**Product:** precision milling machine vise, bolted to the table

**Who needs it and why**
- Toolrooms and small job shops that mill single parts and short batches.
- Work tends to rise off its seat as a vise is tightened. Operators then hammer it down and measure again.

**Market and maker**
- 3,000 a year.
- We make machine-tool accessories. We machine, grind and assemble in house. Foundries, forges, fabricators, heat treaters, platers and catalogue suppliers are within reach.

**What it must hold**
- Jaws at least 135 mm wide, opening at least 130 mm, gripping depth at least 35 mm.
- Now and then, plates up to 300 mm long.
- Work with sides up to 0.3 degrees out of parallel.

**How it must hold**
- 25 kN clamping force with nothing yielding, from at most 450 N at the handle.
- Work stays seated as it is clamped, without hammering.
- The grip holds with the handle taken off.
- Turning clockwise closes the vise.
- The surface that carries the work is parallel to the table within 0.03 mm per 100 mm.

**Fit on the machine**
- Tables with 18 mm T-slots to ISO 299 at 100 mm pitch, and M16 T-bolts.
- Must line up by itself, either along or across the slots.
- Within 460 x 250 mm on the table, handle off.
- Work surface at most 75 mm above the table.
- At most 35 kg.
- The handle must be usable when the table extends beneath it.

**Environment and duty**
- Flood coolant and iron or steel chips, opened and closed many times a shift.
- Gripping faces resist marking and can be replaced.
- The operator can take the moving side off for cleaning without dismantling the drive.

# The design

**1. Loads: the lifting moment matters as much as the grip**

I size for 29 kN at the work, which leaves margin over 25 kN. Work may touch anywhere up to the top of the jaw, so the jaw must stay down under a load at its upper edge.

A plain sliding jaw pushed by a screw under the bed loses here. With the screw 28 mm below the bed and the work 22 mm above it, the couple is 29 kN x 50 mm = 1.45 kNm. The front of the jaw rises by whatever clearance its keep plates have, and the work rises with it.

**2. A wedge pulls the jaw down**

The nut carries a hook that reaches up into a hollow movable jaw. Its overhanging ramp leans 30 degrees from vertical and pushes the jaw forward and down. Without friction the down force is tan 30° = 0.58 of the push; I count on half, with the ramp greased.

- The push acts 33 mm behind the jaw's front face and 11 mm above the bed. With work at the top of a 44 mm plate, the bed reaction sits 33 + (44 - 11)/0.5 = 99 mm back. The jaw is 118 mm long, so it stays flat on a well-greased ramp. At the thread's friction of 0.15, the down force is only tan 21.5° = 0.39 and the reaction sits about 117 mm back, at the very edge. The ramp's friction under coolant must be measured, and the ramp leaned further if it comes near that.
- A half ball of 22 mm diameter lies between ramp and jaw. A fixed wedge face would bear on one edge when the work is out of parallel.
- The jaw's tongues have 0.6 mm play each side. The rear end is 85 mm behind the ball, so the jaw swivels 0.4 degrees.
- An M12 set screw in the jaw's rear wall meets the back of the hook and draws the jaw open. Backed out, it lets the jaw slide forward and lift off.

**3. A short thread inside a long nut**

A long screw in a short nut would need over 180 mm of thread, much of it bare under the gap between the rails. I turn it round: 48 mm of thread on the screw, running inside a 198 mm nut that covers nearly all of it.

- The nut's thread is 178 mm long. At both ends of the 151 mm nut travel at least 35 mm engages, about 1.5 diameters.
- The nose is closed, with a drain behind it. A brush seal wipes the 20 mm shank at the other end.
- The thread is M24 x 3, left hand, so clockwise closes. Its lead angle is 2.5 degrees against a friction angle of 8 to 10, so it locks itself. A 24 x 5 trapezoid would travel faster but needs slightly more torque.
- The price is speed: 150 mm takes 50 turns.

**4. Hand effort sets the lever**

At a friction of 0.15, drag on bed and flanges raises the screw force to 29 x 1.15 = 33 kN. Torque is 33.4 kN x 11.0 mm x 0.218 = 80 Nm. A 183 mm arm needs 437 N for that.

- The screw is in compression: 33.4 kN / 314 mm² = 106 N/mm² in the shank. With 51 N/mm² of torsion the equivalent stress is about 138 N/mm², which C45 carries.
- A needle thrust bearing rated 58 kN static takes the thrust with little friction.
- The screw axis is only 40 mm above the base, so a rigid 183 mm lever would strike a table beneath it. The lever therefore folds in a forked socket, which slides off a 19 mm hexagon.

**5. The body closes the force loop**

- Height adds up from the inside: 20 mm to the nut's ways, 29 mm for the nut, 19 mm of flange. The bed is at 68 mm.
- The nut's ledges press up under the flanges while the jaw presses down on the bed, so the two pinch the rails.
- The screw's thrust ends in a cross web at the rear, with 16 mm of iron behind the bearing seat.
- A trough round the rails gathers coolant and drains beside the bolt lugs.
- Keyways run along and across the underside. Keys of 17.98 mm fit the T-slots. Across, both bolts share the keys' slot; along, they use the slots at ±100 mm.

**6. A separate fixed jaw and hard plates**

A fixed jaw cast with the body would save a joint but stand in the way of grinding the bed. I bolt on a block, with a 10 x 8 mm cross key.

- The key alone could carry the load: 29 kN / (2 x 48 x 5 mm) = 60 N/mm² on the rails.
- Work at the top edge pulls each M12 bolt with 29 kN x 44 / 36 / 2 = 18 kN.
- The plates are 162 x 44 x 16 mm. They also fit the outer faces of both jaws, where they stand 5 mm above the jaw tops. Long work rests on the jaws against these steps, from 198 to 348 mm with both plates moved. It then levers the plates off the jaws, with 29 kN x 44 / 21 / 2 = 30 kN on each M10 screw. These screws are therefore class 12.9, with a proof load of 56 kN; class 8.8 ends at 34 kN.
- With the plates out there, the jaws could close 32 mm past the point where the plates would meet between them. That would leave 6 mm of thread in the nut, which could strip and let the work fly. A steel stop across the front of the rails halts the nut 1 mm past that point, with about 35 mm still engaged.
- The stop bears the screw's full thrust. Each of its two M12 bolts takes 33.4 kN / 2 = 16.7 kN. The nut's nose presses about 32 mm inside the bolts, so the 40 x 20 mm bridge is bent with 16.7 kN x 32 mm / 2670 mm³ = 200 N/mm², which C45 carries.

**7. Making 3,000 a year**

- **Body (GJL-300), movable jaw and nut (GJS-600):** sand cast, then milled where they mate. The volume pays for patterns and core boxes. They need draft, fillets and machining stock. The body is stress relieved before milling; bed and underside are ground.
- **Fixed jaw, plates and table keys (C45):** milled from bar and ground. Plates and table keys are hardened before grinding.
- **Jaw key (C45):** sawn and ground, 0.02 mm tight in its slots.
- **Nut stop (C45):** sawn from bar, milled and drilled. It shares the fixed jaw's M12 x 60 bolts.
- **Screw (C45), segment (100Cr6) and collar (11SMnPb30):** turned. The segment and the screw's thread are hardened.
- **Socket and lever (ductile iron):** cast, milled at the hinge and zinc plated. The socket's hexagon is broached.
- **Bought:** screws, hinge pin, needle cage and two washers, two ball oilers, brush seal.

**8. Assembly**

1. Press the oiler into the body.
2. Stack washer, needle cage and washer on the screw. Pass it along the channel and out through the boss.
3. Run the collar up snug, back it off 20 degrees for 0.08 mm of end play, and lock it.
4. Fit seal and oiler to the nut, and draw the nut in from the front by turning the screw. Bolt the stop on in front of it.
5. Stick the segment into the jaw with grease. Lower the jaw over the hook, push it back, then fit the set screw a quarter turn loose.
6. Screw the plate to the movable jaw.
7. Drive in the jaw key. Set the fixed jaw with its plate over it and bolt from below.
8. Add table keys and handle.

**9. Check against the brief**

| Target | Verdict |
|---|---|
| Jaws 135 mm wide | Met: 150 and 152 mm, plates 162 mm |
| Opening 130 mm | Met: 150 mm |
| Gripping depth 35 mm | Met: 44 mm |
| Plates to 300 mm | Met: 348 mm, on a 5 mm step |
| 0.3 degrees out of parallel | Met in plan: 0.4 degrees. Taper in height is not followed; ask the buyer whether it occurs |
| 25 kN, nothing yielding | To be tested; screw, bolts and key are sized for 29 kN, the nut's hook and the rear web still need their sums |
| At most 450 N | Met by calculation: about 380 N at 25 kN |
| Work stays seated | To be tested; the jaw is held down for any grip height while its ramp stays greased |
| Grip holds, handle off | Met: the thread locks itself; vibration to be tested |
| Clockwise closes | Met: left-hand thread |
| 0.03 mm per 100 mm | To be tested on each ground body, and over both jaw tops for long plates |
| T-slots, both directions | Met at 100 mm pitch; other pitches may need clamps when keyed lengthwise |
| 460 x 250 mm | Met: 438 x 226 mm, nut stop and hexagon included |
| Work surface 75 mm | Met on the bed: 68 mm. Missed for long plates, which lie on the jaws at 107 mm. To take them between the jaws, the vise would need 300 + 48 + 32 + 118 = 498 mm of length, against 460 allowed. Question to the buyer: is 107 mm acceptable for these occasional jobs? |
| 35 kg | Met: about 32.6 kg |
| Handle over a table | Met: the lever folds back for fast turning, and is re-set on the hexagon for the final pull |
| Coolant and chips | To be tested; for many closings a shift, thread wear and fatigue of the hook are yet to be worked out |
| Plates hard and replaceable | Met: about 50 HRC, two screws each |
| Moving side lifts off | Met: one set screw, behind the plate when that is fitted outside |

**Trade-offs I accept, and hazards still open**
- The bed is unhardened iron and will mark before the plates do.
- In the last 9 mm of closing, the screw's thread runs through the seal's bristles. A lip holds the seal in.
- The handle must come off before cutting; the vise has no guard. Open: the socket needs a spring that pushes it off the hexagon when let go.
- Chips caught between nut and stop hold up the last of the closing until they are washed out. The handle then feels tight while thin work, or long work near 198 mm, is still loose. The gap must be washed clear before such work is clamped. That is no safeguard: before release, the stop must get narrow raised lands with room for chips to fall.

design.py (build123d, millimetres) builds the pieces and their assembly, and ends with product, the parts list, where each made piece names the folder of its shop programs. Its other words: bodies: what moves as one, the first standing still; joins: how the copies of a body hold; joints: a tree, each at 0 in the pose drawn; holds_by: the pair that keeps a setting, or hand, or load; flexible: thin and springy; stops: copies that meet at the end of a range; couples: gears, screws, belts and cables; order: each copy with the way it comes from, and how far; show: about six seconds of the product at work; stands: false if it is held, hung or bolted down; mounted: what a wall, door or bench holds; comes_out: pulls right out; bends: pressed aside as the other moves; edge: stands at a table's edge; yearly: how many are made in a year; spec: the ratings, loads, sizes and flows of such a product.

FILE: design.py
from functools import cache
from math import asin, atan2, cos, degrees, hypot, radians, sin, tan

from build123d import *


# Body: x from the front of the rails toward the handle, z from the underside
JAW_W, BED_L, BED, BED_CORNER = 152, 346, 68, 14
BASE_FRONT, BASE_REAR, BASE_W, BASE_CORNER = -28, 372, 206, 26
RIM, RIM_W, TROUGH, APRON_W = 18, 8, 11, 40
LUG_X, LUG_TIP, LUG_H, LUG_ROOT_W, LUG_TIP_W = 137, 113, 19, 76, 44
SWELL_W, DRAIN_W, DRAIN_SLOPE, PAD_D, PAD_H = 92, 96, 10, 38, 21
SLOT_W, SLOT_Y, MOUTH_R = 18, 96, 4  # takes M16 T-bolts for ISO 299 T-slots 18
DIP = 3  # the rear rim dips under the screw, where the bearing seat's cutter passes
BULGE_D, BULGE_H = 38, 38
WINDOW_X, WINDOW_Z, WINDOW_L, WINDOW_H = 290, 17, 58, 25
GUIDE_W, GUIDE_H, NECK_W, CHANNEL_W, FLOOR, ROOF = 56, 9, 60, 82, 16, 52
FLANGE, FLANGE_W = 49, 70  # machined strips under the flanges
WAY, WAY_Y, WAY_W, WAY_FROM, WAY_TO = 20, 17, 10, 24, 282  # strips that keep the slack nut from tipping
AXIS, BOSS_D, BOSS_FRONT, BOSS_REAR, WEB, RECESS_D = 40, 50, 310, 349, 50, 42.5
RECESS_DEPTH, RECESS_STOCK, SPOT_D, SPOT_X = 21, 1.5, 36, 347
OIL_WAY_L, OIL_WAY_DEPTH = 8, 1  # a pocket over the journal leads the oil forward to the thrust bearing
OILER_X, OILER, OIL_HOLE = 341, (8, 8), 3  # short press-in ball oiler
OILER_SEAT, OIL_HOLE_X = OILER[1] + 1, OILER_X - 2  # a blind seat and an oil hole set forward leave the loaded rear of the boss whole
OILER_TIGHT = 0.04  # it is sold oversize for a reamed hole
STOCK, SMALL_STOCK, DRAFT, CAST_R, CORE_R = 3, 2, 1, 3, 2

# Table keys: tenons for ISO 299 T-slots 18, ground just under size
TENON_W, KEYWAY = 18, 4
TENON_L, TENON_H, TENON_PLAY = 25, 9, 0.02
TENON_YS, TENON_XS = (-60, 60), (LUG_X - 100, LUG_X + 100)  # in one T-slot with the bolts, or lengthwise
TENON_SCREW, TENON_SEAT, TENON_TAP = (6, 12), 2.5, 12
TABLE = TENON_H - KEYWAY  # the keys stand this far below the base

# Jaws and plates
FIXED_L, MOVING_L, MOVING_W, JAW_H, EDGE = 48, 118, 150, 39, 0.6
KEY_X, KEY_W, KEY_H, KEY_SUNK = 22.5, 10, 8, 5  # DIN 6885 key 10 x 8
KEY_TIGHT, KEY_ROOM = 0.02, 0.3  # driven into its slots; room over its top so that the jaw seats on the bed
BOLT, BOLT_X, BOLT_Y, BOLT_SEAT, BOLT_TAP = (12, 60), 36, 64, 26, 22
PLATE_W, PLATE_H, PLATE_T = 162, 44, 16
PLATE_SCREW, SCREW_Y, SCREW_Z = (10, 20), 50, 21  # ISO 4762 M10; the outer faces of the jaws take the plates too
SCREW_SEAT, SCREW_TAP, QUENCH_R, PLATE_LIFT, PLAY = 5, 18, 0.5, 0.1, 0.1
GAP, OPENING, OVERTRAVEL = 9, 150, 1
STROKE = OPENING + OVERTRAVEL  # of the nut; the jaw trails it by the adjuster's play
JAW_X = FIXED_L + 2 * PLATE_T + GAP

# Lock-down wedge, from the front of the movable jaw and the bed; the ramp turns half the clamping force downward
BALL_X, BALL_Z, BALL_D, RAMP, RAMP_PLAY = 33, 11, 22, 30, 0.07
SEAT_GAP, SEAT_TILT, LIP_BACK = 3, 23, 6  # the lip under the seat falls back from the throat of the nut
POCKET_W, POCKET_H, POCKET_R, REAR_WALL = 68, 30, 7, 26
HOLLOW_X, HOLLOW_Y, HOLLOW_L, HOLLOW_W = 70, 55, 46, 22
TONGUE_X, TONGUE_H, TONGUE_PLAY, ARCH_D = 8, 7, 0.6, 56  # the play lets the jaw swivel onto the work
ADJUSTER, ADJUSTER_Z, ADJUSTER_PLAY = (12, 40), 15, 0.4  # a quarter turn loose

# Nut, from the back of its hook on the screw's axis
NUT_W, NUT_TOP, NUT_FLAT, NUT_SIDE, NOSE_H, FOOT_L = 68, 17, 40, 3, 18.5, 11
NUT_L, BARREL_D, WAIST_L, SOLE_PLAY, BELLY = 186, 36, 54, 0.6, 6
SPIGOT_L = 12  # follows the screw's shoulder into the boss, so that 1.5 diameters of thread grip with the jaws shut
NOSE_WALL, DRAIN_L, DRAIN_WIDE, TIP_ROOM = 4, 12, 30, 1  # the tap runs out, and chips and coolant drop out, behind the closed nose
BRUSH_D, BRUSH_T, BRUSH_BACK, BRISTLES_T, BRUSH_PLAY, BRUSH_TIGHT = 30, 3, 1, 0.6, 0.2, 0.4  # brush seal in the mouth
BRUSH_LIP_D, BRUSH_LIP_T = 29, 1  # the lip of its groove keeps it in when the thread runs through the bristles
NUT_OILER, NUT_OILER_X, NUT_OILER_Y = (6, 6), -104, 10  # reached between the open jaws
HOOK_TOP, BROW_L, BROW_H, RAMP_FOOT = 54, 9, 5, 30
THROAT_R, THROAT_ROOM, HAUNCH, HAUNCH_L = 11.5, 1.5, 18, 72  # a wide, round throat, where the nut is stressed most

# Lead screw: left hand, so that it shuts clockwise; at 2.5 degrees of lead it locks itself
THREAD_D, LEAD, THREAD_L = 24, 3, 48
SHANK_D, SHANK_R = 20, 1.5
CENTRE = 3.5  # depth of the 60 degree centre holes
SHOULDER_L = 9  # it backs the whole thrust washer, and lies deep in the recess as a gap seal
JOURNAL_D, RUNNING, END_PLAY, RELIEF_W, RELIEF_DEPTH = 25, 0.05, 0.08, 0.6, 0.2
THRUST_D, WASHER_T, CAGE_T = 42, 1, 2  # ISO 3031 needle cage 25 x 42 x 2 between washers
COLLAR_D, COLLAR_L = 33, 14
COLLAR_BORE, COLLAR_PITCH, COLLAR_SCREW = 24, 1.5, (5, 5)  # screwed on to set the end play, then locked
RUN_OUT_D, RUN_OUT_W, SETTING = 21.5, 3, 0.5  # the collar can go so much further
HEX, HEX_L, HEX_BLANK, HEX_LEAD = 19, 25, 21.8, 2.5  # DIN 475 hexagon 19
WASHER_X = BOSS_FRONT + RECESS_DEPTH - 2 * WASHER_T - CAGE_T
NUT_X = WASHER_X - SHOULDER_L - SPIGOT_L - STROKE + GAP
TIP_X = NUT_X + STROKE - GAP - NUT_L + NOSE_WALL + TIP_ROOM
MOUTH_X, DRAIN_X = SPIGOT_L - BRUSH_LIP_T - BRUSH_PLAY - BRUSH_T, NOSE_WALL + DRAIN_L - NUT_L  # the ends of the nut's thread
COLLAR_X = SPOT_X + END_PLAY
HEX_X = COLLAR_X + COLLAR_L

# Stop across the front of the rails; it halts the nut just past the point where the plates meet, wherever they are fitted
STOP_PAST, STOP_T, STOP_H, STOP_R = 1, 20, 40, 6
STOP_SEAT, STOP_Y, STOP_TAP = 2, 56, 20  # its seat is milled into the rails; it takes the jaw bolts
STOP_X = NUT_X - GAP - NUT_L - STOP_PAST - STOP_T

# Handle, from the hinge pin
SOCKET_L, SOCKET_D, FLARE_X, CHEEK_X, FLARE_D = 49, 29, -33, -24, 42
FORK_W, FORK_H, EYE_R, PIN_D = 40, 30, 11, 10
FORK_GAP, FORK_PLAY, EYE_ROOM, SOCKET_PLAY, SOCKET_DEPTH, PIN_TIGHT, PIN_PLAY = 16, 0.3, 1.2, 0.2, 30, 0.01, 0.1
SOCKET_MOUTH = 23  # countersunk, to find the hexagon
LEVER_L, KNOB_D, ROOT_D, TIP_D, BLOCK_W, BLOCK_TOP = 183, 28, 17, 13, 22, 18
HINGE_X = HEX_X + SOCKET_L
CHEEK = degrees(atan2(FORK_H / 2, -CHEEK_X) - asin(EYE_R / hypot(FORK_H / 2, CHEEK_X)))  # slope of the fork's edges

# Metric socket screws by diameter: pitch, clearance hole, counterbore, head, key
METRIC = {5: (0.8, 5.5, 10, 8.5, 4), 6: (1, 6.6, 11, 10, 5), 10: (1.5, 11, 18, 16, 8), 12: (1.75, 13.5, 20, 18, 10)}
UP = (Align.CENTER, Align.CENTER, Align.MIN)
DOWN = (Align.CENTER, Align.CENTER, Align.MAX)
AHEAD = (Align.MIN, Align.CENTER, Align.MIN)


def both_sides(half):
    """An outline from its half on the positive side of the first axis."""
    return half + [(-u, v) for u, v in half[::-1] if u]


def both_ends(half):
    """The same about the other axis."""
    return [(u, -v) for u, v in half[::-1]] + half


def tap_drill(d, thread):
    """Diameter and full depth of the hole for a blind thread."""
    pitch = METRIC[d][0]
    return round(d - pitch - 0.01, 1), thread + 2 * pitch


def tapped_hole(d, thread):
    """A blind tapped hole along -z, with the point of its drill."""
    core, depth = tap_drill(d, thread)
    with BuildPart(mode=Mode.PRIVATE) as hole:
        with BuildSketch(Plane.XZ):
            Polygon((0, 0), (0, -depth - core / 2 * tan(radians(20))), (core / 2, -depth), (core / 2, -thread), (d / 2, -thread), (d / 2, 0), align=None)
        revolve()
    return hole.part


def drafted(sketch, amount, angle=DRAFT, both=False):
    """A sketch extruded with sides that lean in from its plane."""
    plane = Plane(sketch.faces()[0])
    with BuildPart(mode=Mode.PRIVATE) as prism:
        extrude(sketch, amount)
        sides = prism.faces().filter_by(lambda f: abs(f.normal_at().dot(plane.z_dir)) < 0.5)
        draft(sides, plane, angle if amount > 0 else -angle)
        if both:
            mirror(about=plane)
    return prism.part


def rounded(sketch, z, top, angle, edge=0):
    """A cast boss from z to top, with draft and a rounded upper edge."""
    with BuildPart(mode=Mode.PRIVATE) as boss:
        add([drafted(Pos(0, 0, z) * face, top - z, angle) for face in sketch.faces()])
        if edge:
            fillet(boss.edges().group_by(Axis.Z)[-1], edge)
    return boss.part


@cache
def body_blank():
    """The outside of the casting, with its machining stock."""
    middle, length = (BASE_FRONT + BASE_REAR) / 2, BASE_REAR - BASE_FRONT
    foot = (BED - TROUGH) * tan(radians(DRAFT))
    with BuildSketch() as outline:
        with Locations((middle, 0)):
            RectangleRounded(length, BASE_W, BASE_CORNER)
        with Locations((LUG_X, 0)):
            Polygon(both_sides(both_ends([(SWELL_W / 2, BASE_W / 2), (LUG_TIP_W / 2 + 2, LUG_TIP)])), align=None)
        fillet(outline.vertices().filter_by_position(Axis.X, LUG_X - SWELL_W, LUG_X + SWELL_W), BASE_CORNER)
    with BuildSketch() as trough, Locations((middle, 0)):
        RectangleRounded(length - 2 * RIM_W, BASE_W - 2 * RIM_W, BASE_CORNER - RIM_W)
    with BuildSketch() as rails:
        with Locations((BED_L / 2, 0)):
            Rectangle(BED_L + 2 * foot, JAW_W + 2 * foot)
        fillet(rails.vertices().group_by(Axis.X)[-1], BED_CORNER + foot)
        fillet(rails.vertices().group_by(Axis.X)[0], CAST_R)
    with BuildSketch() as lugs, Locations((LUG_X, 0)):
        Polygon(both_sides(both_ends([(LUG_ROOT_W / 2, JAW_W / 2 - 5), (LUG_TIP_W / 2, LUG_TIP + 5)])), align=None)
    with BuildSketch() as pad, Locations((LUG_X, SLOT_Y + PAD_D / 2 - 3)):
        SlotCenterToCenter(PAD_D, PAD_D, rotation=90)
    with BuildSketch() as bulges, Locations((BOLT_X, -BOLT_Y), (BOLT_X, BOLT_Y)):
        Circle(BULGE_D / 2)
    with BuildSketch() as apron, Locations((BASE_FRONT / 2 + RIM_W / 2, 0)):
        Rectangle(-BASE_FRONT, APRON_W)
    with BuildPart() as blank:
        with Locations((middle, 0, RIM)):
            Box(length + 20, 2 * LUG_TIP + 30, RIM + STOCK, align=DOWN)
        # Coolant trough, with a drain notch on each side of the lugs
        with BuildPart(mode=Mode.SUBTRACT) as hollow:
            add(drafted(Pos(0, 0, RIM) * trough.sketch, TROUGH - RIM, 10))
            fillet(hollow.edges().group_by(Axis.Z)[0], CAST_R)
            with BuildSketch(Plane.XZ), Locations((LUG_X, 0)):
                Polygon(both_sides([(DRAIN_W / 2, TROUGH), (DRAIN_W / 2 + DRAIN_SLOPE, RIM)]), align=None)
            extrude(amount=LUG_TIP + 15, both=True)
            with BuildSketch(Plane.YZ.offset(BASE_REAR)):
                Polygon(both_sides([(APRON_W / 2 - DRAIN_SLOPE, RIM - DIP), (APRON_W / 2, RIM)]), align=None)
            extrude(amount=2 * RIM_W, both=True)
        # Rails, a bulge round each jaw bolt, and the bolt lugs
        add(rounded(rails.sketch, TROUGH, BED + STOCK, DRAFT))
        add(rounded(bulges.sketch, TROUGH, BULGE_H, 2 * DRAFT, 2))
        add(rounded(lugs.sketch, TROUGH, LUG_H, 5, 1.5))
        island = Pos(0, 0, TROUGH) * (rails.sketch + lugs.sketch + bulges.sketch)
        feet = blank.edges().filter_by_position(Axis.Z, TROUGH - 0.01, TROUGH + 0.01)
        fillet([e for e in feet if e.distance_to(island) < 0.01], CAST_R)
        add(boss := rounded(pad.sketch, LUG_H - 1, PAD_H, 20))
        mirror(boss, Plane.XZ)
        add(rounded(apron.sketch, TROUGH - 1, FLOOR, 10))
        add(rounded(outline.sketch, -STOCK, BED + 2 * STOCK, 1.5 * DRAFT), mode=Mode.INTERSECT)
        fillet(blank.faces().filter_by(Axis.Z).filter_by_position(Axis.Z, RIM - 0.01, RIM + 0.01).edges(), CAST_R / 2)
    return blank.part


@cache
def body_room():
    """What the core forms: the channel, the neck between the rails, the windows and the rough recess."""
    front, side, step, lip = -2 * CAST_R, CHANNEL_W / 2, BED - GUIDE_H, GUIDE_W / 2 - STOCK
    inner, outer = WAY_Y - WAY_W / 2, WAY_Y + WAY_W / 2
    ways = [(inner, FLOOR), (inner, WAY + STOCK), (outer, WAY + STOCK), (outer, FLOOR)]
    flange = [(FLANGE_W / 2, ROOF), (FLANGE_W / 2, FLANGE - STOCK), (NECK_W / 2, FLANGE - STOCK)]
    walls = [(side, FLOOR), (side, ROOF)]
    neck = [(NECK_W / 2, step - 1), (lip, step + 2), (lip, BED + 2 * STOCK)]
    with BuildPart() as room:
        with Locations((WAY_TO, 0, FLOOR)):
            Box(BOSS_FRONT - WAY_TO, CHANNEL_W, ROOF - FLOOR, align=AHEAD)
        fillet(room.edges().filter_by_position(Axis.X, WAY_TO + 1, BOSS_FRONT), CORE_R)
        for x0, x1, half in (
            (front, WAY_FROM, walls + flange + neck),
            (WAY_FROM, WAY_TO, ways + walls + flange + neck),
            (WAY_TO, BOSS_REAR + CAST_R, [(NECK_W / 2, WEB)] + neck),
        ):
            with BuildSketch(Plane.YZ.offset(x0)) as section:
                Polygon(both_sides(half), align=None)
                fillet(section.vertices(), CORE_R)
            extrude(amount=x1 - x0)
        with BuildSketch(Plane.XZ), Locations((WINDOW_X, WINDOW_Z)):
            RectangleRounded(WINDOW_L, WINDOW_H, CAST_R, align=UP[1:])
        windows = extrude(amount=JAW_W / 2 + CAST_R, both=True, mode=Mode.PRIVATE)
        add(windows - Pos(WINDOW_X, 0, 0) * Box(2 * WINDOW_L, CHANNEL_W - 2 * CAST_R, BED, align=UP, mode=Mode.PRIVATE))
        add(screw_boss(), mode=Mode.SUBTRACT)
        with Locations(Location((BOSS_FRONT, 0, AXIS), (0, 90, 0))):
            Cylinder(RECESS_D / 2 - RECESS_STOCK, RECESS_DEPTH - RECESS_STOCK, align=UP)
        fillet(room.edges(Select.LAST).sort_by(Axis.X)[-1], CORE_R)
    return room.part


def screw_boss():
    """The round boss, and the pad below it that carries it down to the trough."""
    with BuildPart() as boss:
        with BuildSketch(Plane.YZ.offset(BOSS_FRONT)) as section:
            with Locations((0, AXIS)):
                Circle(BOSS_D / 2)
            Polygon(both_sides([(NECK_W / 2 - CORE_R + 1, TROUGH), (NECK_W / 2 - CORE_R, WEB)]), align=None)
            fillet([v for v in section.vertices() if abs(v.Y - WEB) < 0.01 and abs(v.X) < BOSS_D / 2], CAST_R)
        extrude(amount=BOSS_REAR - BOSS_FRONT)
        split(bisect_by=Plane((BOSS_REAR, 0, TROUGH), z_dir=(1, 0, tan(radians(DRAFT)))), keep=Keep.BOTTOM)
    return boss.part


def body_casting():
    with BuildPart() as casting:
        add([body_blank(), screw_boss()])
        add(body_room(), mode=Mode.SUBTRACT)
    return casting.part


def make_body():
    with BuildPart() as body:
        add(body_casting())
        split(bisect_by=Plane.XY)
        split(bisect_by=Plane.XY.offset(BED), keep=Keep.BOTTOM)
        # Guides for the jaw and the nut, and the slots for the keys
        with Locations(*[(BASE_FRONT, side * (GUIDE_W / 2 - STOCK), BED - GUIDE_H) for side in (1, -1)]):
            Box(BASE_REAR - BASE_FRONT, 2 * STOCK, GUIDE_H, align=AHEAD, mode=Mode.SUBTRACT)
        with Locations((-2 * CAST_R, 0, WAY)):
            Box(WAY_TO + 3 * CAST_R, FLANGE_W + 2, FLANGE - WAY, align=AHEAD, mode=Mode.SUBTRACT)
        with Locations((KEY_X, 0, BED)):
            Box(KEY_W, BASE_W, KEY_SUNK, align=DOWN, mode=Mode.SUBTRACT)
        with Locations((BASE_FRONT, 0, 0)):
            Box(BASE_REAR - BASE_FRONT, TENON_W, KEYWAY, align=AHEAD, mode=Mode.SUBTRACT)
        with Locations((LUG_X, 0, 0)):
            Box(TENON_W, 2 * SLOT_Y, KEYWAY, align=UP, mode=Mode.SUBTRACT)
        with BuildSketch() as slots:
            with Locations((LUG_X, SLOT_Y + SLOT_W / 2)):
                SlotCenterToCenter(SLOT_W, SLOT_W, rotation=90)
            with Locations((LUG_X, LUG_TIP)):
                Rectangle(PAD_D, SLOT_W, align=UP[1:])
            fillet(slots.vertices().filter_by(lambda v: abs(v.Y - LUG_TIP) < 0.01 and abs(v.X - LUG_X) < SLOT_W / 2 + 1), MOUTH_R)
            mirror(about=Plane.XZ)
        extrude(amount=PAD_H, mode=Mode.SUBTRACT)
        # Seat and threads for the nut's stop
        with Locations((STOP_SEAT, 0, AXIS)):
            Box(STOP_SEAT + 2 * CAST_R, BASE_W, STOP_H + 2, align=(Align.MAX, Align.CENTER, Align.CENTER), mode=Mode.SUBTRACT)
        with Locations(*[Location((STOP_SEAT, side * STOP_Y, AXIS), (0, -90, 0)) for side in (1, -1)]):
            add(tapped_hole(BOLT[0], STOP_TAP), mode=Mode.SUBTRACT)
        # Holes from below
        with Locations(*[Location((BOLT_X, side * BOLT_Y, 0), (180, 0, 0)) for side in (1, -1)]):
            CounterBoreHole(METRIC[BOLT[0]][1] / 2, METRIC[BOLT[0]][2] / 2, BOLT_SEAT)
        with Locations(*[Location((x, 0, KEYWAY), (180, 0, 0)) for x in TENON_XS]):
            Hole(TENON_SCREW[0] / 2, FLOOR)
        with Locations(*[Location((LUG_X, y, KEYWAY), (180, 0, 0)) for y in TENON_YS]):
            add(tapped_hole(TENON_SCREW[0], TENON_TAP), mode=Mode.SUBTRACT)
        # Screw bore, bearing recess, collar face and oiler
        with BuildSketch(Plane.XY.offset(AXIS)):
            seat, bore = BOSS_FRONT + RECESS_DEPTH, JOURNAL_D / 2
            Polygon((BOSS_FRONT, 0), (BOSS_FRONT, RECESS_D / 2), (seat, RECESS_D / 2), (seat, bore), (SPOT_X, bore), (SPOT_X, SPOT_D / 2), (BOSS_REAR, SPOT_D / 2), (BOSS_REAR, 0), align=None)
        revolve(axis=Axis((0, 0, AXIS), (1, 0, 0)), mode=Mode.SUBTRACT)
        with Locations((OILER_X, 0, AXIS + BOSS_D / 2)):
            Cylinder(OILER[0] / 2, OILER_SEAT, align=DOWN, mode=Mode.SUBTRACT)
        with Locations((OIL_HOLE_X, 0, AXIS)):
            Cylinder(OIL_HOLE / 2, BOSS_D / 2, align=UP, mode=Mode.SUBTRACT)
        with Locations(Location((seat, 0, AXIS + OIL_WAY_DEPTH), (0, 90, 0))):
            Cylinder(bore, OIL_WAY_L, align=UP, mode=Mode.SUBTRACT)
    return body.part


def make_fixed_jaw():
    with BuildPart() as jaw:
        Box(FIXED_L, JAW_W, JAW_H, align=AHEAD)
        chamfer(jaw.edges().group_by(Axis.Z)[-1], EDGE)
        with Locations((KEY_X, 0, 0)):
            Box(KEY_W, JAW_W, KEY_H - KEY_SUNK + KEY_ROOM, align=UP, mode=Mode.SUBTRACT)
        with Locations(*[Location((BOLT_X, side * BOLT_Y, 0), (180, 0, 0)) for side in (1, -1)]):
            add(tapped_hole(BOLT[0], BOLT_TAP), mode=Mode.SUBTRACT)
        with Locations(*[Location((FIXED_L, side * SCREW_Y, SCREW_Z), (0, 90, 0)) for side in (1, -1)]):
            Hole(PLATE_SCREW[0] / 2)
    return jaw.part


def make_jaw_key():
    with BuildPart() as key:
        Box(KEY_W + KEY_TIGHT, JAW_W, KEY_H, align=UP)
    return key.part


def make_jaw_plate():
    """The back lies on x = 0, the gripping face toward +x."""
    _, clear, bore, _, _ = METRIC[PLATE_SCREW[0]]
    with BuildPart() as plate:
        Box(PLATE_T, PLATE_W, PLATE_H, align=AHEAD)
        with Locations(*[Location((PLATE_T, side * SCREW_Y, SCREW_Z), (0, 90, 0)) for side in (1, -1)]):
            CounterBoreHole(clear / 2, bore / 2, PLATE_T - SCREW_SEAT)
        fillet([e for e in plate.edges().filter_by(GeomType.CIRCLE).group_by(Axis.X)[1] if e.radius > clear / 2 + 1], QUENCH_R)
    return plate.part


def on_ramp(z, ahead=0):
    """The point at height z of a plane that lies ahead of the ramp, in the movable jaw's x and z."""
    return BALL_X - ahead / cos(radians(RAMP)) - (z - BALL_Z) * tan(radians(RAMP)), z


def hook_pocket():
    """The cored room for the hook; its front wall leans forward toward the top."""
    nose = on_ramp(0, SEAT_GAP)
    with BuildSketch(Plane.XZ) as profile:
        rear, low = MOVING_L - REAR_WALL, -TONGUE_H - STOCK
        Polygon((nose[0] - LIP_BACK, low), (rear, low), (rear, POCKET_H), on_ramp(POCKET_H, SEAT_GAP), nose, align=None)
        fillet(profile.vertices().filter_by_position(Axis.Y, -1, POCKET_H), POCKET_R + 1)
    with BuildPart() as pocket:
        extrude(profile.sketch, POCKET_W / 2, both=True)
        fillet([e for side in pocket.faces().filter_by(Axis.Y) for e in side.edges() if e.center().Z > low], POCKET_R)
    return pocket.part


def side_hollow(side):
    with BuildSketch() as plan, Locations((HOLLOW_X, side * HOLLOW_Y)):
        RectangleRounded(HOLLOW_L, HOLLOW_W, 2 * CAST_R)
    return rounded(plan.sketch, -STOCK, POCKET_H, 2 * DRAFT, CAST_R)


def make_movable_jaw():
    width = GUIDE_W - 2 * TONGUE_PLAY
    with BuildPart() as jaw:
        Box(MOVING_L, MOVING_W, JAW_H, align=AHEAD)
        chamfer(jaw.edges().group_by(Axis.Z)[-1], EDGE)
        # Tongues between the rails; the rear one arches over the screw boss
        with Locations((TONGUE_X, 0, -TONGUE_H)):
            Box(MOVING_L - TONGUE_X, width, TONGUE_H, align=AHEAD)
        with Locations(Location((MOVING_L / 2, 0, AXIS - BED), (0, 90, 0))):
            Cylinder(ARCH_D / 2, MOVING_L, align=UP, mode=Mode.SUBTRACT)
        add([hook_pocket(), side_hollow(1), side_hollow(-1)], mode=Mode.SUBTRACT)
        # Spherical seat, open toward the rear for its cutter
        with BuildPart(mode=Mode.SUBTRACT), Locations(Location((BALL_X, 0, BALL_Z), (0, 90 + SEAT_TILT, 0))):
            Sphere(BALL_D / 2, rotation=(0, 0, 90))
            Cylinder(BALL_D / 2, BALL_D, align=UP, rotation=(0, 0, 90))
        for x, turn in ((0, -90), (MOVING_L, 90)):
            with Locations(*[Location((x, side * SCREW_Y, SCREW_Z + PLATE_LIFT), (0, turn, 0)) for side in (1, -1)]):
                add(tapped_hole(PLATE_SCREW[0], SCREW_TAP), mode=Mode.SUBTRACT)
        with Locations(Location((MOVING_L, 0, ADJUSTER_Z), (0, 90, 0))):
            Cylinder(ADJUSTER[0] / 2, REAR_WALL + 1, align=DOWN, mode=Mode.SUBTRACT)
    return jaw.part


def make_segment():
    """The flat lies on z = 0, the dome toward +z."""
    with BuildPart() as segment:
        with BuildSketch(Plane.XZ):
            Circle(BALL_D / 2)
            Rectangle(BALL_D / 2, BALL_D / 2, align=Align.MIN, mode=Mode.INTERSECT)
        revolve()
    return segment.part


def on_hook(z, ahead=0):
    """The same plane as on_ramp, in the nut's x and z."""
    return on_ramp(z + AXIS - BED, ahead - RAMP_PLAY)[0] + JAW_X - NUT_X, z


def nut_casting():
    """Parted on y = 0, with its machining stock."""
    sole, ledge, throat = WAY - AXIS - SMALL_STOCK, FLANGE - AXIS + SMALL_STOCK, RAMP_FOOT + CORE_R
    nose, foot, waist = -NUT_L - SMALL_STOCK, FOOT_L - NUT_L, WAIST_L + FOOT_L - NUT_L
    back = [(NUT_W / 2, ledge), (NUT_FLAT / 2, NUT_TOP), (0, NUT_TOP + 0.5)]
    with BuildSketch(Plane.XZ) as side:
        Polygon((nose, sole - 2), (foot, sole - 2), (foot, NUT_SIDE - 1), (waist, NUT_SIDE - 1), (waist, sole - 2), (0, sole - 2), (0, NUT_TOP + 2), (nose, NUT_TOP + 2), align=None)
    with BuildSketch(Plane.XZ) as hook:
        brow = on_hook(HOOK_TOP - BROW_H, SMALL_STOCK)
        wall, low = on_hook(RAMP_FOOT)[0] + THROAT_ROOM, NUT_SIDE + 2
        Polygon((-HAUNCH_L - 20, low), (0, low), (0, HOOK_TOP), (brow[0] + BROW_L, HOOK_TOP), brow,
                on_hook(throat, SMALL_STOCK), (wall, throat), (wall, HAUNCH), (-HAUNCH_L, HAUNCH), align=None)
        fillet(hook.vertices().group_by(Axis.Y)[-1], CAST_R + 2)
        for corner, radius in (((wall, HAUNCH), THROAT_R), ((wall, throat), CORE_R)):
            fillet(hook.vertices().sort_by_distance(corner)[0], radius)
    with BuildPart() as casting:
        # Chamfered below at the nose, and full behind the waist, where it is bent most
        for x0, x1, belly in (
            (nose, waist - 2, [(0, -NOSE_H - SMALL_STOCK - 0.5), (NUT_FLAT / 2 - 1, -NOSE_H - SMALL_STOCK), (NUT_W / 2, NUT_SIDE)]),
            (waist - 2, 0, [(0, sole - 0.5), (NUT_W / 2 - BELLY, sole), (NUT_W / 2, sole + BELLY)]),
        ):
            with BuildSketch(Plane.YZ.offset(x0)):
                Polygon(both_sides(belly + back), align=None)
            extrude(amount=x1 - x0)
        add(drafted(side.sketch, NUT_W / 2 + 1, both=True), mode=Mode.INTERSECT)
        with Locations(Location((foot - 2, 0, 0), (0, 90, 0))):
            Cylinder(BARREL_D / 2, SPIGOT_L + SMALL_STOCK - foot + 2, align=UP)
        fillet([e for e in casting.edges() if e.geom_type != GeomType.LINE and e.center().Z < 0 and e.center().X < waist + 1], CORE_R)
        add(drafted(hook.sketch, GUIDE_W / 2 + SMALL_STOCK, both=True))
        fillet([e for e in casting.edges() if abs(e.center().X) < 1 and abs(hypot(e.center().Y, e.center().Z) - BARREL_D / 2) < 0.01], CORE_R)
    return casting.part


def make_nut():
    with BuildPart() as nut:
        add(nut_casting())
        split(bisect_by=Plane.XY.offset(WAY - AXIS + SOLE_PLAY))
        split(bisect_by=Plane.YZ.offset(SPIGOT_L), keep=Keep.BOTTOM)
        split(bisect_by=Plane.YZ.offset(-NUT_L))  # flat where it meets the stop
        # The nose rides higher than the sole, to pass the front ends of the strips
        with Locations((-NUT_L, 0, -NOSE_H - STOCK)):
            Box(2 * FOOT_L, NUT_W, STOCK, align=AHEAD, mode=Mode.SUBTRACT)
        # Ledges under the flanges, and the cheeks that run between the rails
        with Locations(*[(-NUT_L, side * (GUIDE_W / 2 - PLAY + 5), FLANGE - AXIS - PLAY) for side in (1, -1)]):
            Box(NUT_L, 10, HOOK_TOP, align=AHEAD, mode=Mode.SUBTRACT)
        with BuildSketch(Plane.XZ):
            Polygon(on_hook(RAMP_FOOT), on_hook(HOOK_TOP), on_hook(HOOK_TOP, 2 * STOCK), on_hook(RAMP_FOOT, 2 * STOCK), align=None)
        extrude(amount=NUT_W / 2, both=True, mode=Mode.SUBTRACT)
        # The thread runs through from the brush seal to the drain, which opens downward
        with Locations(Location((SPIGOT_L, 0, 0), (0, 90, 0))):
            Cylinder(BRUSH_LIP_D / 2, SPIGOT_L - MOUTH_X, align=DOWN, mode=Mode.SUBTRACT)
            Cylinder(THREAD_D / 2, SPIGOT_L - DRAIN_X + DRAIN_L / 2, align=DOWN, mode=Mode.SUBTRACT)
        with Locations(Location((MOUTH_X, 0, 0), (0, 90, 0))):
            Cylinder(BRUSH_D / 2, BRUSH_T + BRUSH_PLAY, align=UP, mode=Mode.SUBTRACT)
        with BuildSketch(Plane.XY.offset((THREAD_D + 1) / 2)), Locations((DRAIN_X - DRAIN_L / 2, 0)):
            SlotOverall(DRAIN_WIDE, DRAIN_L, rotation=90)
        extrude(amount=-AXIS, mode=Mode.SUBTRACT)
        with Locations((NUT_OILER_X, NUT_OILER_Y, NUT_TOP + 1)):
            Cylinder(NUT_OILER[0] / 2, NUT_OILER[1] + 2, align=DOWN, mode=Mode.SUBTRACT)
            Cylinder(OIL_HOLE / 2, NUT_TOP + 1, align=DOWN, mode=Mode.SUBTRACT)
    return nut.part


def make_nut_stop():
    """The front lies on x = 0, the feet toward +x; the nut's nose moves between them."""
    _, clear, bore, _, _ = METRIC[BOLT[0]]
    with BuildPart() as stop:
        Box(STOP_SEAT - STOP_X, JAW_W, STOP_H, align=AHEAD)
        chamfer(stop.edges().group_by(Axis.X)[0], EDGE)
        with Locations((STOP_T, 0, 0)):
            Box(STOP_SEAT - STOP_X, CHANNEL_W, STOP_H, align=AHEAD, mode=Mode.SUBTRACT)
        fillet(stop.edges().filter_by(Axis.Z).filter_by_position(Axis.X, STOP_T - 0.01, STOP_T + 0.01), STOP_R)
        with Locations(*[Location((0, side * STOP_Y, STOP_H / 2), (0, -90, 0)) for side in (1, -1)]):
            CounterBoreHole(clear / 2, bore / 2, BOLT[0])
    return stop.part


def screw_outline():
    """Radius and length of the turned screw, from its threaded tip."""
    shoulder, step, end = WASHER_X - TIP_X, COLLAR_X - SETTING - TIP_X, HEX_X + HEX_L - TIP_X
    shank, crest, flange, journal, seat, neck, blank = SHANK_D / 2, THREAD_D / 2, THRUST_D / 2, (JOURNAL_D - RUNNING) / 2, COLLAR_BORE / 2, RUN_OUT_D / 2, HEX_BLANK / 2
    return [
        (shank, 0), (crest, crest - shank), (crest, THREAD_L - crest + shank), (shank, THREAD_L),
        (shank, shoulder - SHOULDER_L), (flange - EDGE, shoulder - SHOULDER_L), (flange, shoulder - SHOULDER_L + EDGE), (flange, shoulder),
        (journal - RELIEF_DEPTH, shoulder), (journal - RELIEF_DEPTH, shoulder + RELIEF_W), (journal, shoulder + RELIEF_W),
        (journal, step - EDGE), (journal - EDGE, step), (neck, step), (neck, step + RUN_OUT_W), (seat, step + RUN_OUT_W),
        (seat, step + COLLAR_L - seat + blank), (blank, step + COLLAR_L), (blank, end - HEX_LEAD), (blank - HEX_LEAD, end),
    ]


def make_lead_screw():
    outline = screw_outline()
    end = outline[-1][1]
    with BuildPart() as screw:
        with BuildSketch(Plane.XZ) as section:
            mouth = CENTRE * tan(radians(30))
            Polygon((0, CENTRE), (mouth, 0), *outline, (mouth, end), (0, end - CENTRE), align=None)
            fillet(section.vertices().sort_by_distance((*outline[4], 0))[0], SHANK_R)
        revolve()
        with BuildSketch(Plane.XY.offset(end)):
            Circle(HEX_BLANK)
            RegularPolygon(HEX / 2, 6, major_radius=False, rotation=30, mode=Mode.SUBTRACT)
        extrude(amount=-HEX_L, mode=Mode.SUBTRACT)
    return screw.part


def make_collar():
    with BuildPart() as collar:
        Cylinder(COLLAR_D / 2, COLLAR_L, align=UP)
        chamfer(collar.edges().filter_by(GeomType.CIRCLE), EDGE)
        Hole(COLLAR_BORE / 2)
        with Locations(Location((0, 0, COLLAR_L / 2), (-90, 0, 0))):
            Cylinder(COLLAR_SCREW[0] / 2, COLLAR_D, align=UP, mode=Mode.SUBTRACT)
    return collar.part


def socket_casting():
    """Parted on y = 0, with stock on the end of the neck."""
    neck = -SOCKET_L - SMALL_STOCK
    with BuildSketch(Plane.XZ) as cheek:
        Circle(EYE_R)
        half = [(neck, FORK_H / 2), (CHEEK_X, FORK_H / 2), (EYE_R * sin(radians(CHEEK)), EYE_R * cos(radians(CHEEK)))]
        Polygon(both_ends(half), align=None)
        fillet(cheek.vertices().filter_by_position(Axis.X, CHEEK_X - 1, CHEEK_X + 1), FORK_H)
    with BuildPart() as fork:
        add(drafted(cheek.sketch, FORK_W / 2, both=True))
        fillet([e for side in fork.faces().filter_by(Axis.Y) for e in side.edges() if e.center().X > neck + 1], CAST_R)
    with BuildPart() as casting:
        with BuildSketch() as flare:
            Polygon((neck - 1, 0), (neck - 1, SOCKET_D / 2), (FLARE_X, SOCKET_D / 2), (CHEEK_X, FLARE_D / 2), (EYE_R + 1, FLARE_D / 2 + 3), (EYE_R + 1, 0), align=None)
            fillet(flare.vertices().filter_by_position(Axis.X, FLARE_X, CHEEK_X), 2 * CAST_R)
        revolve(axis=Axis.X)
        add(fork.part, mode=Mode.INTERSECT)
    return casting.part


def make_handle_socket():
    with BuildPart() as socket:
        add(socket_casting())
        split(bisect_by=Plane.YZ.offset(-SOCKET_L))
        with Locations((-EYE_R - 1, 0, -FORK_H)):
            Box(SOCKET_L, FORK_GAP, 2 * FORK_H, align=AHEAD, mode=Mode.SUBTRACT)
        with Locations(Rot(90, 0, 0)):
            Hole((PIN_D - PIN_TIGHT) / 2)
        with BuildSketch(Plane.YZ.offset(-SOCKET_L)):
            RegularPolygon((HEX + SOCKET_PLAY) / 2, 6, major_radius=False)
        extrude(amount=HEX_L + 1, mode=Mode.SUBTRACT)
        with Locations(Location((-SOCKET_L, 0, 0), (0, 90, 0))):
            Cylinder(HEX / 2, SOCKET_DEPTH, align=UP, mode=Mode.SUBTRACT)
            Cone(SOCKET_MOUTH / 2, 0, SOCKET_MOUTH / 2, align=UP, mode=Mode.SUBTRACT)
    return socket.part


def lever_casting():
    """Parted on y = 0; the tongue is milled from the foot of the block."""
    with BuildSketch(Plane.XZ) as side:
        Circle(BLOCK_W / 2)
        Rectangle(BLOCK_W, BLOCK_TOP, align=UP[1:])
        fillet(side.vertices().group_by(Axis.Y)[-1], CORE_R)
    with BuildPart() as casting:
        add(drafted(side.sketch, BLOCK_W / 2, both=True))
        fillet(casting.faces().filter_by(Axis.Y).edges(), CAST_R / 2)
        with BuildSketch(Plane.YZ) as stem:
            foot, root = BLOCK_TOP - 1, BLOCK_TOP + 2
            Polygon((0, foot), (ROOT_D / 2 + 1, foot), (ROOT_D / 2, root), (TIP_D / 2, LEVER_L - KNOB_D / 2 + 2), (0, LEVER_L), align=None)
            with Locations((0, LEVER_L)):
                Circle(KNOB_D / 2)
            split(bisect_by=Plane.YZ)
            fillet(stem.vertices().filter_by_position(Axis.Y, root, LEVER_L - 1).filter_by_position(Axis.X, 1, KNOB_D), CAST_R)
        revolve()
    return casting.part


def make_handle_lever():
    with BuildPart() as lever:
        add(lever_casting())
        # The shoulders slope like the cheeks of the fork, and stop the lever on them
        with Locations(Rot(0, CHEEK, 0)), Locations(*[(0, side * (FORK_GAP - FORK_PLAY + BLOCK_W) / 2, EYE_R + PLAY) for side in (1, -1)]):
            Box(2 * BLOCK_W, BLOCK_W, 2 * BLOCK_W, align=DOWN, mode=Mode.SUBTRACT)
        # Between the stops they are relieved, to clear the fork's ends as cast
        with Locations(*[Location((0, side * (FORK_GAP - FORK_PLAY) / 2, 0), (-side * 90, 0, 0)) for side in (1, -1)]):
            Cylinder(EYE_R + EYE_ROOM, BLOCK_W, align=UP, mode=Mode.SUBTRACT)
        with Locations(Rot(90, 0, 0)):
            Hole((PIN_D + PIN_PLAY) / 2)
    return lever.part


def make_table_key():
    _, clear, bore, _, _ = METRIC[TENON_SCREW[0]]
    with BuildPart() as key:
        Box(TENON_L, TENON_W - TENON_PLAY, TENON_H, align=UP)
        with Locations((0, 0, TENON_H)):
            CounterBoreHole(clear / 2, bore / 2, TENON_H - TENON_SEAT)
    return key.part


def make_cap_screw(d, length):
    _, _, _, head, key = METRIC[d]
    with BuildPart() as screw:
        Cylinder(head / 2, d, align=UP)
        chamfer(screw.edges().sort_by(Axis.Z)[-1], d / 12)
        Cylinder(d / 2, length, align=DOWN)
        chamfer(screw.edges().sort_by(Axis.Z)[0], 0.6)
        with BuildSketch(Plane.XY.offset(d)):
            RegularPolygon(key / 2, 6, major_radius=False)
        extrude(amount=-0.55 * d, mode=Mode.SUBTRACT)
    return screw.part


def make_set_screw(d, length):
    with BuildPart() as screw:
        Cylinder(d / 2, length, align=DOWN)
        chamfer(screw.edges().sort_by(Axis.Z)[0], 0.6)
        with BuildSketch():
            RegularPolygon(d / 4, 6, major_radius=False)
        extrude(amount=-0.39 * length, mode=Mode.SUBTRACT)
    return screw.part


def make_thrust_ring(thickness):
    with BuildPart() as ring:
        Cylinder(THRUST_D / 2, thickness, align=UP)
        Hole(JOURNAL_D / 2)
    return ring.part


def make_hinge_pin():
    with BuildPart() as pin:
        Cylinder(PIN_D / 2, FORK_W, align=UP)
        chamfer(pin.edges().filter_by(GeomType.CIRCLE), 1)
    return pin.part


def make_oiler(d, length):
    with BuildPart() as oiler:
        Cylinder((d + OILER_TIGHT) / 2, length, align=DOWN)
        chamfer(oiler.edges().filter_by(GeomType.CIRCLE), 0.3)
        Cylinder(OIL_HOLE / 2, length, align=DOWN, mode=Mode.SUBTRACT)
        with Locations((0, 0, -1.5)):
            Cylinder(d / 2 - 0.8, length, align=DOWN, mode=Mode.SUBTRACT)  # a thin shell
        with Locations((0, 0, -2)):
            Sphere(1.8)
    return oiler.part


def make_brush_seal():
    """An open ring, wound in end first, whose back springs into its groove; the bristles wipe the shank and ride over the thread."""
    with BuildPart() as seal:
        Cylinder((BRUSH_D + BRUSH_TIGHT) / 2, BRUSH_T, align=UP)
        with Locations(Rot(180, 0, 0), Pos(0, 0, BRUSH_T)):
            CounterBoreHole(SHANK_D / 2, BRUSH_D / 2 - BRUSH_BACK, (BRUSH_T - BRISTLES_T) / 2)
        Box(BRUSH_D, 4 * BRUSH_TIGHT, BRUSH_T, align=AHEAD, mode=Mode.SUBTRACT)  # the gap all but shuts in the seat
    return seal.part


def at(x, y, z, turn=(0, 0, 0)):
    return Location((x, y, z + TABLE), turn)


if __name__ == "__main__":
    back, forth, over = (0, 90, 0), (0, -90, 0), (180, 0, 0)
    plate, plate_screw, washer = make_jaw_plate(), make_cap_screw(*PLATE_SCREW), make_thrust_ring(WASHER_T)
    bolt, table_key, tenon_screw = make_cap_screw(*BOLT), make_table_key(), make_cap_screw(*TENON_SCREW)
    assembly = Compound(children=[
        at(0, 0, 0) * make_body(),  # Body-1
        at(0, 0, BED) * make_fixed_jaw(),  # Fixed jaw-1
        at(KEY_X, 0, BED - KEY_SUNK) * make_jaw_key(),  # Jaw key-1
        *[at(BOLT_X, y, BOLT_SEAT, over) * bolt for y in (-BOLT_Y, BOLT_Y)],  # Jaw bolt
        at(FIXED_L, 0, BED) * plate,  # Jaw plate-1
        at(JAW_X, 0, BED + PLATE_LIFT, (0, 0, 180)) * plate,  # Jaw plate-2
        *[at(FIXED_L + SCREW_SEAT, y, BED + SCREW_Z, back) * plate_screw for y in (-SCREW_Y, SCREW_Y)],  # Plate screw
        *[at(JAW_X - SCREW_SEAT, y, BED + PLATE_LIFT + SCREW_Z, forth) * plate_screw for y in (-SCREW_Y, SCREW_Y)],  # Plate screw
        at(JAW_X, 0, BED) * make_movable_jaw(),  # Movable jaw-1
        at(JAW_X + BALL_X, 0, BED + BALL_Z, (0, -90 - RAMP, 0)) * make_segment(),  # Segment-1
        at(NUT_X, 0, AXIS) * make_nut(),  # Nut-1
        at(STOP_X, 0, AXIS - STOP_H / 2) * make_nut_stop(),  # Nut stop-1
        *[at(STOP_X + BOLT[0], y, AXIS, forth) * bolt for y in (-STOP_Y, STOP_Y)],  # Jaw bolt
        at(NUT_X + MOUTH_X, 0, AXIS, back) * make_brush_seal(),  # Brush seal-1
        at(NUT_X + NUT_OILER_X, NUT_OILER_Y, AXIS + NUT_TOP) * make_oiler(*NUT_OILER),  # Nut oiler-1
        at(NUT_X + ADJUSTER_PLAY + ADJUSTER[1], 0, BED + ADJUSTER_Z, back) * make_set_screw(*ADJUSTER),  # Adjusting screw-1
        at(TIP_X, 0, AXIS, back) * make_lead_screw(),  # Lead screw-1
        *[at(x, 0, AXIS, back) * washer for x in (WASHER_X, WASHER_X + WASHER_T + CAGE_T)],  # Thrust washer
        at(WASHER_X + WASHER_T, 0, AXIS, back) * make_thrust_ring(CAGE_T),  # Needle cage-1
        at(COLLAR_X, 0, AXIS, back) * make_collar(),  # Collar-1
        at(COLLAR_X + COLLAR_L / 2, COLLAR_BORE / 2 + COLLAR_SCREW[1], AXIS, (-90, 0, 0)) * make_set_screw(*COLLAR_SCREW),  # Collar screw-1
        at(OILER_X, 0, AXIS + BOSS_D / 2) * make_oiler(*OILER),  # Oiler-1
        at(HINGE_X, 0, AXIS) * make_handle_socket(),  # Handle socket-1
        at(HINGE_X, 0, AXIS) * make_handle_lever(),  # Handle lever-1
        at(HINGE_X, FORK_W / 2, AXIS, (90, 0, 0)) * make_hinge_pin(),  # Hinge pin-1
        *[at(LUG_X, y, KEYWAY, (180, 0, 90)) * table_key for y in TENON_YS],  # Table key
        *[at(LUG_X, y, KEYWAY - TENON_SEAT, over) * tenon_screw for y in TENON_YS],  # Table key screw
    ])

SCREW_AXIS = AXIS + TABLE
CLAMP = 29000  # rated clamping force, newtons
PAINT, ZINC = "#2b7fb5 paint", "#d9c88c zinc"
BALL = [JAW_X + BALL_X, 0, BED + BALL_Z + TABLE]
LIFT, SWIVEL = ADJUSTER_PLAY / sin(radians(RAMP)), 0.5  # what the plays of adjuster and tongues allow the jaw
TURN = 360 / LEAD  # degrees of the screw for 1 mm of the jaw
product = {
    "name": "Lock-down precision milling vise, 152 mm",
    "yearly": 3000,
    "pieces": {
        "Body": {"folder": "body", "material": "cast iron GJL-300", "finish": PAINT},
        "Fixed jaw": {"folder": "fixed_jaw", "material": "steel C45", "finish": "ground steel"},
        "Jaw key": {"folder": "jaw_key", "material": "steel C45", "finish": "ground steel"},
        "Jaw plate": {"folder": "jaw_plate", "material": "steel C45", "finish": "ground steel"},
        "Movable jaw": {"folder": "movable_jaw", "material": "ductile iron GJS-600", "finish": "ground steel"},  # bare ground iron
        "Segment": {"folder": "segment", "material": "bearing steel 100Cr6", "finish": "steel"},
        "Nut": {"folder": "nut", "material": "ductile iron GJS-600", "finish": PAINT, "threads": [{"male": False, "d": THREAD_D, "pitch": LEAD, "from": [MOUTH_X, 0, 0], "to": [DRAIN_X, 0, 0]}]},
        "Lead screw": {"folder": "lead_screw", "material": "steel C45", "finish": "blackened steel", "threads": [{"male": True, "d": THREAD_D, "pitch": LEAD, "from": [0, 0, 0], "to": [0, 0, THREAD_L]},
                       {"male": True, "d": COLLAR_BORE, "pitch": COLLAR_PITCH, "from": [0, 0, COLLAR_X - SETTING + RUN_OUT_W - TIP_X], "to": [0, 0, HEX_X - SETTING - TIP_X]}]},
        "Collar": {"folder": "collar", "material": "free-cutting steel 11SMnPb30", "finish": "blackened steel", "threads": [{"male": False, "d": COLLAR_BORE, "pitch": COLLAR_PITCH, "from": [0, 0, 0], "to": [0, 0, COLLAR_L]}]},
        "Handle socket": {"folder": "handle_socket", "material": "ductile iron", "finish": ZINC},
        "Handle lever": {"folder": "handle_lever", "material": "ductile iron", "finish": ZINC},
        "Table key": {"folder": "table_key", "material": "steel C45", "finish": "blackened steel"},
        "Nut stop": {"folder": "nut_stop", "material": "steel C45", "finish": "blackened steel"},
        "Jaw bolt": {"bought": "ISO4762 M%dx%d" % BOLT, "finish": "blackened steel"},
        "Plate screw": {"bought": "ISO4762 M%dx%d class 12.9" % PLATE_SCREW, "finish": "blackened steel"},
        "Table key screw": {"bought": "ISO4762 M%dx%d" % TENON_SCREW, "finish": "blackened steel"},
        "Adjusting screw": {"bought": "ISO4026 M%dx%d with full-length locking patch" % ADJUSTER, "finish": "blackened steel"},
        "Collar screw": {"bought": "ISO4026 M%dx%d with brass tip" % COLLAR_SCREW, "finish": "blackened steel"},
        "Hinge pin": {"bought": f"ISO2338 {PIN_D}x{FORK_W}", "finish": ZINC},
        "Thrust washer": {"bought": "thrust bearing washer AS 2542, 25 x 42 x 1", "material": "bearing steel 100Cr6", "finish": "steel", "grams": 7},
        "Needle cage": {"bought": "needle roller thrust bearing AXK 2542, 25 x 42 x 2, 58 kN static", "material": "bearing steel 100Cr6", "finish": "steel", "grams": 7},
        "Oiler": {"bought": "press-in ball oiler %d x %d" % OILER, "material": "brass", "finish": "brass", "grams": 2},
        "Nut oiler": {"bought": "press-in ball oiler %d x %d" % NUT_OILER, "material": "brass", "finish": "brass", "grams": 1},
        "Brush seal": {"bought": f"ring brush seal {SHANK_D} x {BRUSH_D} x {BRUSH_T}, nylon bristles", "material": "PA6", "finish": "black plastic", "grams": 1, "flexible": True},
    },
    "bodies": {
        "frame": ["Body-1"],  # with the needle cage, which turns at half the screw's speed
        "screw": ["Lead screw-1", "Collar-1", "Collar screw-1", "Thrust washer-1"],
        "nut": ["Nut-1", "Brush seal-1", "Nut oiler-1"],
        "jaw": ["Movable jaw-1", "Adjusting screw-1", "Jaw plate-2", "Plate screw-3", "Plate screw-4"],
        "segment": ["Segment-1"],
        "socket": ["Handle socket-1", "Hinge pin-1"],
        "lever": ["Handle lever-1"],
    },
    "joins": [["Oiler-1", "Body-1", "press"], ["Nut oiler-1", "Nut-1", "press"], ["Brush seal-1", "Nut-1", "snap"], ["Hinge pin-1", "Handle socket-1", "press"], ["Jaw key-1", "Body-1", "press"]],
    "joints": [
        {"name": "screw", "type": "hinge", "on": "frame", "moves": "screw", "at": [WASHER_X, 0, SCREW_AXIS], "axis": [1, 0, 0], "range": [-GAP * TURN, (STROKE - GAP) * TURN], "holds_by": ["Lead screw-1", "Nut-1"]},  # by the friction of the loaded thread
        {"name": "jaw", "type": "slide", "on": "frame", "moves": "nut", "at": [JAW_X, 0, BED + TABLE], "axis": [1, 0, 0], "range": [-GAP, STROKE - GAP]},
        {"name": "wedge", "type": "slide", "on": "nut", "moves": "segment", "at": BALL, "axis": [-sin(radians(RAMP)), 0, cos(radians(RAMP))], "range": [0, LIFT]},  # up the ramp, until the adjusting screw meets the nut
        {"name": "swivel", "type": "hinge", "on": "segment", "moves": "jaw", "at": BALL, "axis": [0, 0, 1], "range": [-SWIVEL, SWIVEL], "holds_by": "load"},  # a ball seat, but the bed keeps the jaw level
        {"name": "handle", "type": "slide", "on": "screw", "moves": "socket", "at": [HEX_X, 0, SCREW_AXIS], "axis": [1, 0, 0], "range": [0, HEX_L + 5], "comes_out": True},
        {"name": "fold", "type": "hinge", "on": "socket", "moves": "lever", "at": [HINGE_X, 0, SCREW_AXIS], "axis": [0, 1, 0], "range": [0, 180 - 2 * CHEEK], "holds_by": "hand"},
    ],
    "couples": [{"follows": "jaw", "drive": "screw", "ratio": 1 / TURN, "between": ["Nut-1", "Lead screw-1"], "left": True}],
    "bends": [["Brush seal-1", "Lead screw-1"]],
    "stops": [
        {"joint": "jaw", "at": -GAP, "between": ["Jaw plate-2", "Jaw plate-1"]},
        {"joint": "jaw", "at": STROKE - GAP, "between": ["Nut-1", "Lead screw-1"]},
        {"joint": "wedge", "at": 0, "between": ["Movable jaw-1", "Body-1"]},
        {"joint": "wedge", "at": LIFT, "between": ["Adjusting screw-1", "Nut-1"]},
        {"joint": "handle", "at": 0, "between": ["Handle socket-1", "Collar-1"]},
        {"joint": "fold", "at": 0, "between": ["Handle lever-1", "Handle socket-1"]},
        {"joint": "fold", "at": 180 - 2 * CHEEK, "between": ["Handle lever-1", "Handle socket-1"]},
    ],
    "order": [
        {"put": ["Body-1"]},
        {"put": ["Oiler-1"], "from": [0, 0, 1], "travel": 20},
        {"group": "spindle", "steps": [
            {"put": ["Lead screw-1"]},
            {"put": ["Thrust washer-1"], "from": [1, 0, 0], "travel": 80},
            {"put": ["Needle cage-1"], "from": [1, 0, 0], "travel": 80},
            {"put": ["Thrust washer-2"], "from": [1, 0, 0], "travel": 80},
        ]},
        {"put": ["@spindle"], "from": [-1, 0, 0], "travel": 420},
        {"put": ["Collar-1"], "from": [1, 0, 0], "travel": 45},  # run up snug, then backed off 20 degrees
        {"put": ["Collar screw-1"], "from": [0, 1, 0], "travel": 10},
        {"group": "nut", "steps": [
            {"put": ["Nut-1"]},
            {"put": ["Brush seal-1"], "from": [1, 0, 0], "travel": 10},
            {"put": ["Nut oiler-1"], "from": [0, 0, 1], "travel": 15},
        ]},
        {"put": ["@nut"], "from": [-1, 0, 0], "travel": 210},  # drawn in by turning the screw
        {"put": ["Nut stop-1"], "from": [-1, 0, 0], "travel": 50},
        {"put": ["Jaw bolt-3", "Jaw bolt-4"], "from": [-1, 0, 0], "travel": 75},
        {"group": "jaw", "steps": [
            {"put": ["Movable jaw-1"]},
            {"put": ["Segment-1"], "path": [[20, 0, 0], [0, 0, -40]]},
        ]},
        {"put": ["@jaw"], "path": [[-13.5, 0, 0], [0, 0, 50]]},
        {"put": ["Adjusting screw-1"], "from": [1, 0, 0], "travel": 45},
        {"put": ["Jaw plate-2"], "from": [0, 0, 1], "travel": 50},
        {"put": ["Plate screw-3", "Plate screw-4"], "from": [-1, 0, 0], "travel": 35},
        {"put": ["Jaw key-1"], "from": [0, 0, 1], "travel": 20},
        {"group": "fixed", "steps": [
            {"put": ["Fixed jaw-1"]},
            {"put": ["Jaw plate-1"], "from": [1, 0, 0], "travel": 20},
            {"put": ["Plate screw-1", "Plate screw-2"], "from": [1, 0, 0], "travel": 35},
        ]},
        {"put": ["@fixed"], "from": [0, 0, 1], "travel": 50},
        {"put": ["Jaw bolt-1", "Jaw bolt-2"], "from": [0, 0, -1], "travel": 95},
        {"put": ["Table key-1", "Table key-2"], "from": [0, 0, -1], "travel": 15},
        {"put": ["Table key screw-1", "Table key screw-2"], "from": [0, 0, -1], "travel": 20},
        {"group": "handle", "steps": [
            {"put": ["Handle socket-1"]},
            {"put": ["Handle lever-1"], "from": [1, 0, 0], "travel": 30},
            {"put": ["Hinge pin-1"], "from": [0, -1, 0], "travel": 45},
        ]},
        {"put": ["@handle"], "from": [1, 0, 0], "travel": 35},
    ],
    "show": [
        {"move": {"screw": OPENING / 2 * TURN}, "seconds": 2.7},
        {"move": {"screw": -GAP * TURN}, "seconds": 2.7},
        {"move": {"fold": 90}, "seconds": 0.8},
    ],
    "stands": False,
    "mounted": ["Body-1"],
    "edge": [1, 0, BASE_REAR],
    "spec": {
        "size": [476, 226, 242], "grams": 32600,
        "work": [{"drive": "screw", "by": "arm", "out": "jaw", "travel": OPENING, "newtons": CLAMP}],
        "loads": [
            {"on": "Jaw plate-1", "newtons": CLAMP, "way": [-1, 0, 0], "at": [FIXED_L + PLATE_T, 0, TABLE + BED + PLATE_H / 2]},
            {"on": "Jaw plate-2", "newtons": CLAMP, "way": [1, 0, 0], "at": [JAW_X - PLATE_T, 0, TABLE + BED + PLATE_H / 2]},
            {"joint": "screw", "newton_metres": 80},
        ],
        "mates": [["Table key-1", "tenon for T-slot 18"], ["Table key-2", "tenon for T-slot 18"], ["Body-1", f"holes {2 * SLOT_Y}"], ["Fixed jaw-1", "M10"], ["Movable jaw-1", "M10"]],  # the body's holes are the inner ends of its open slots
    },
}
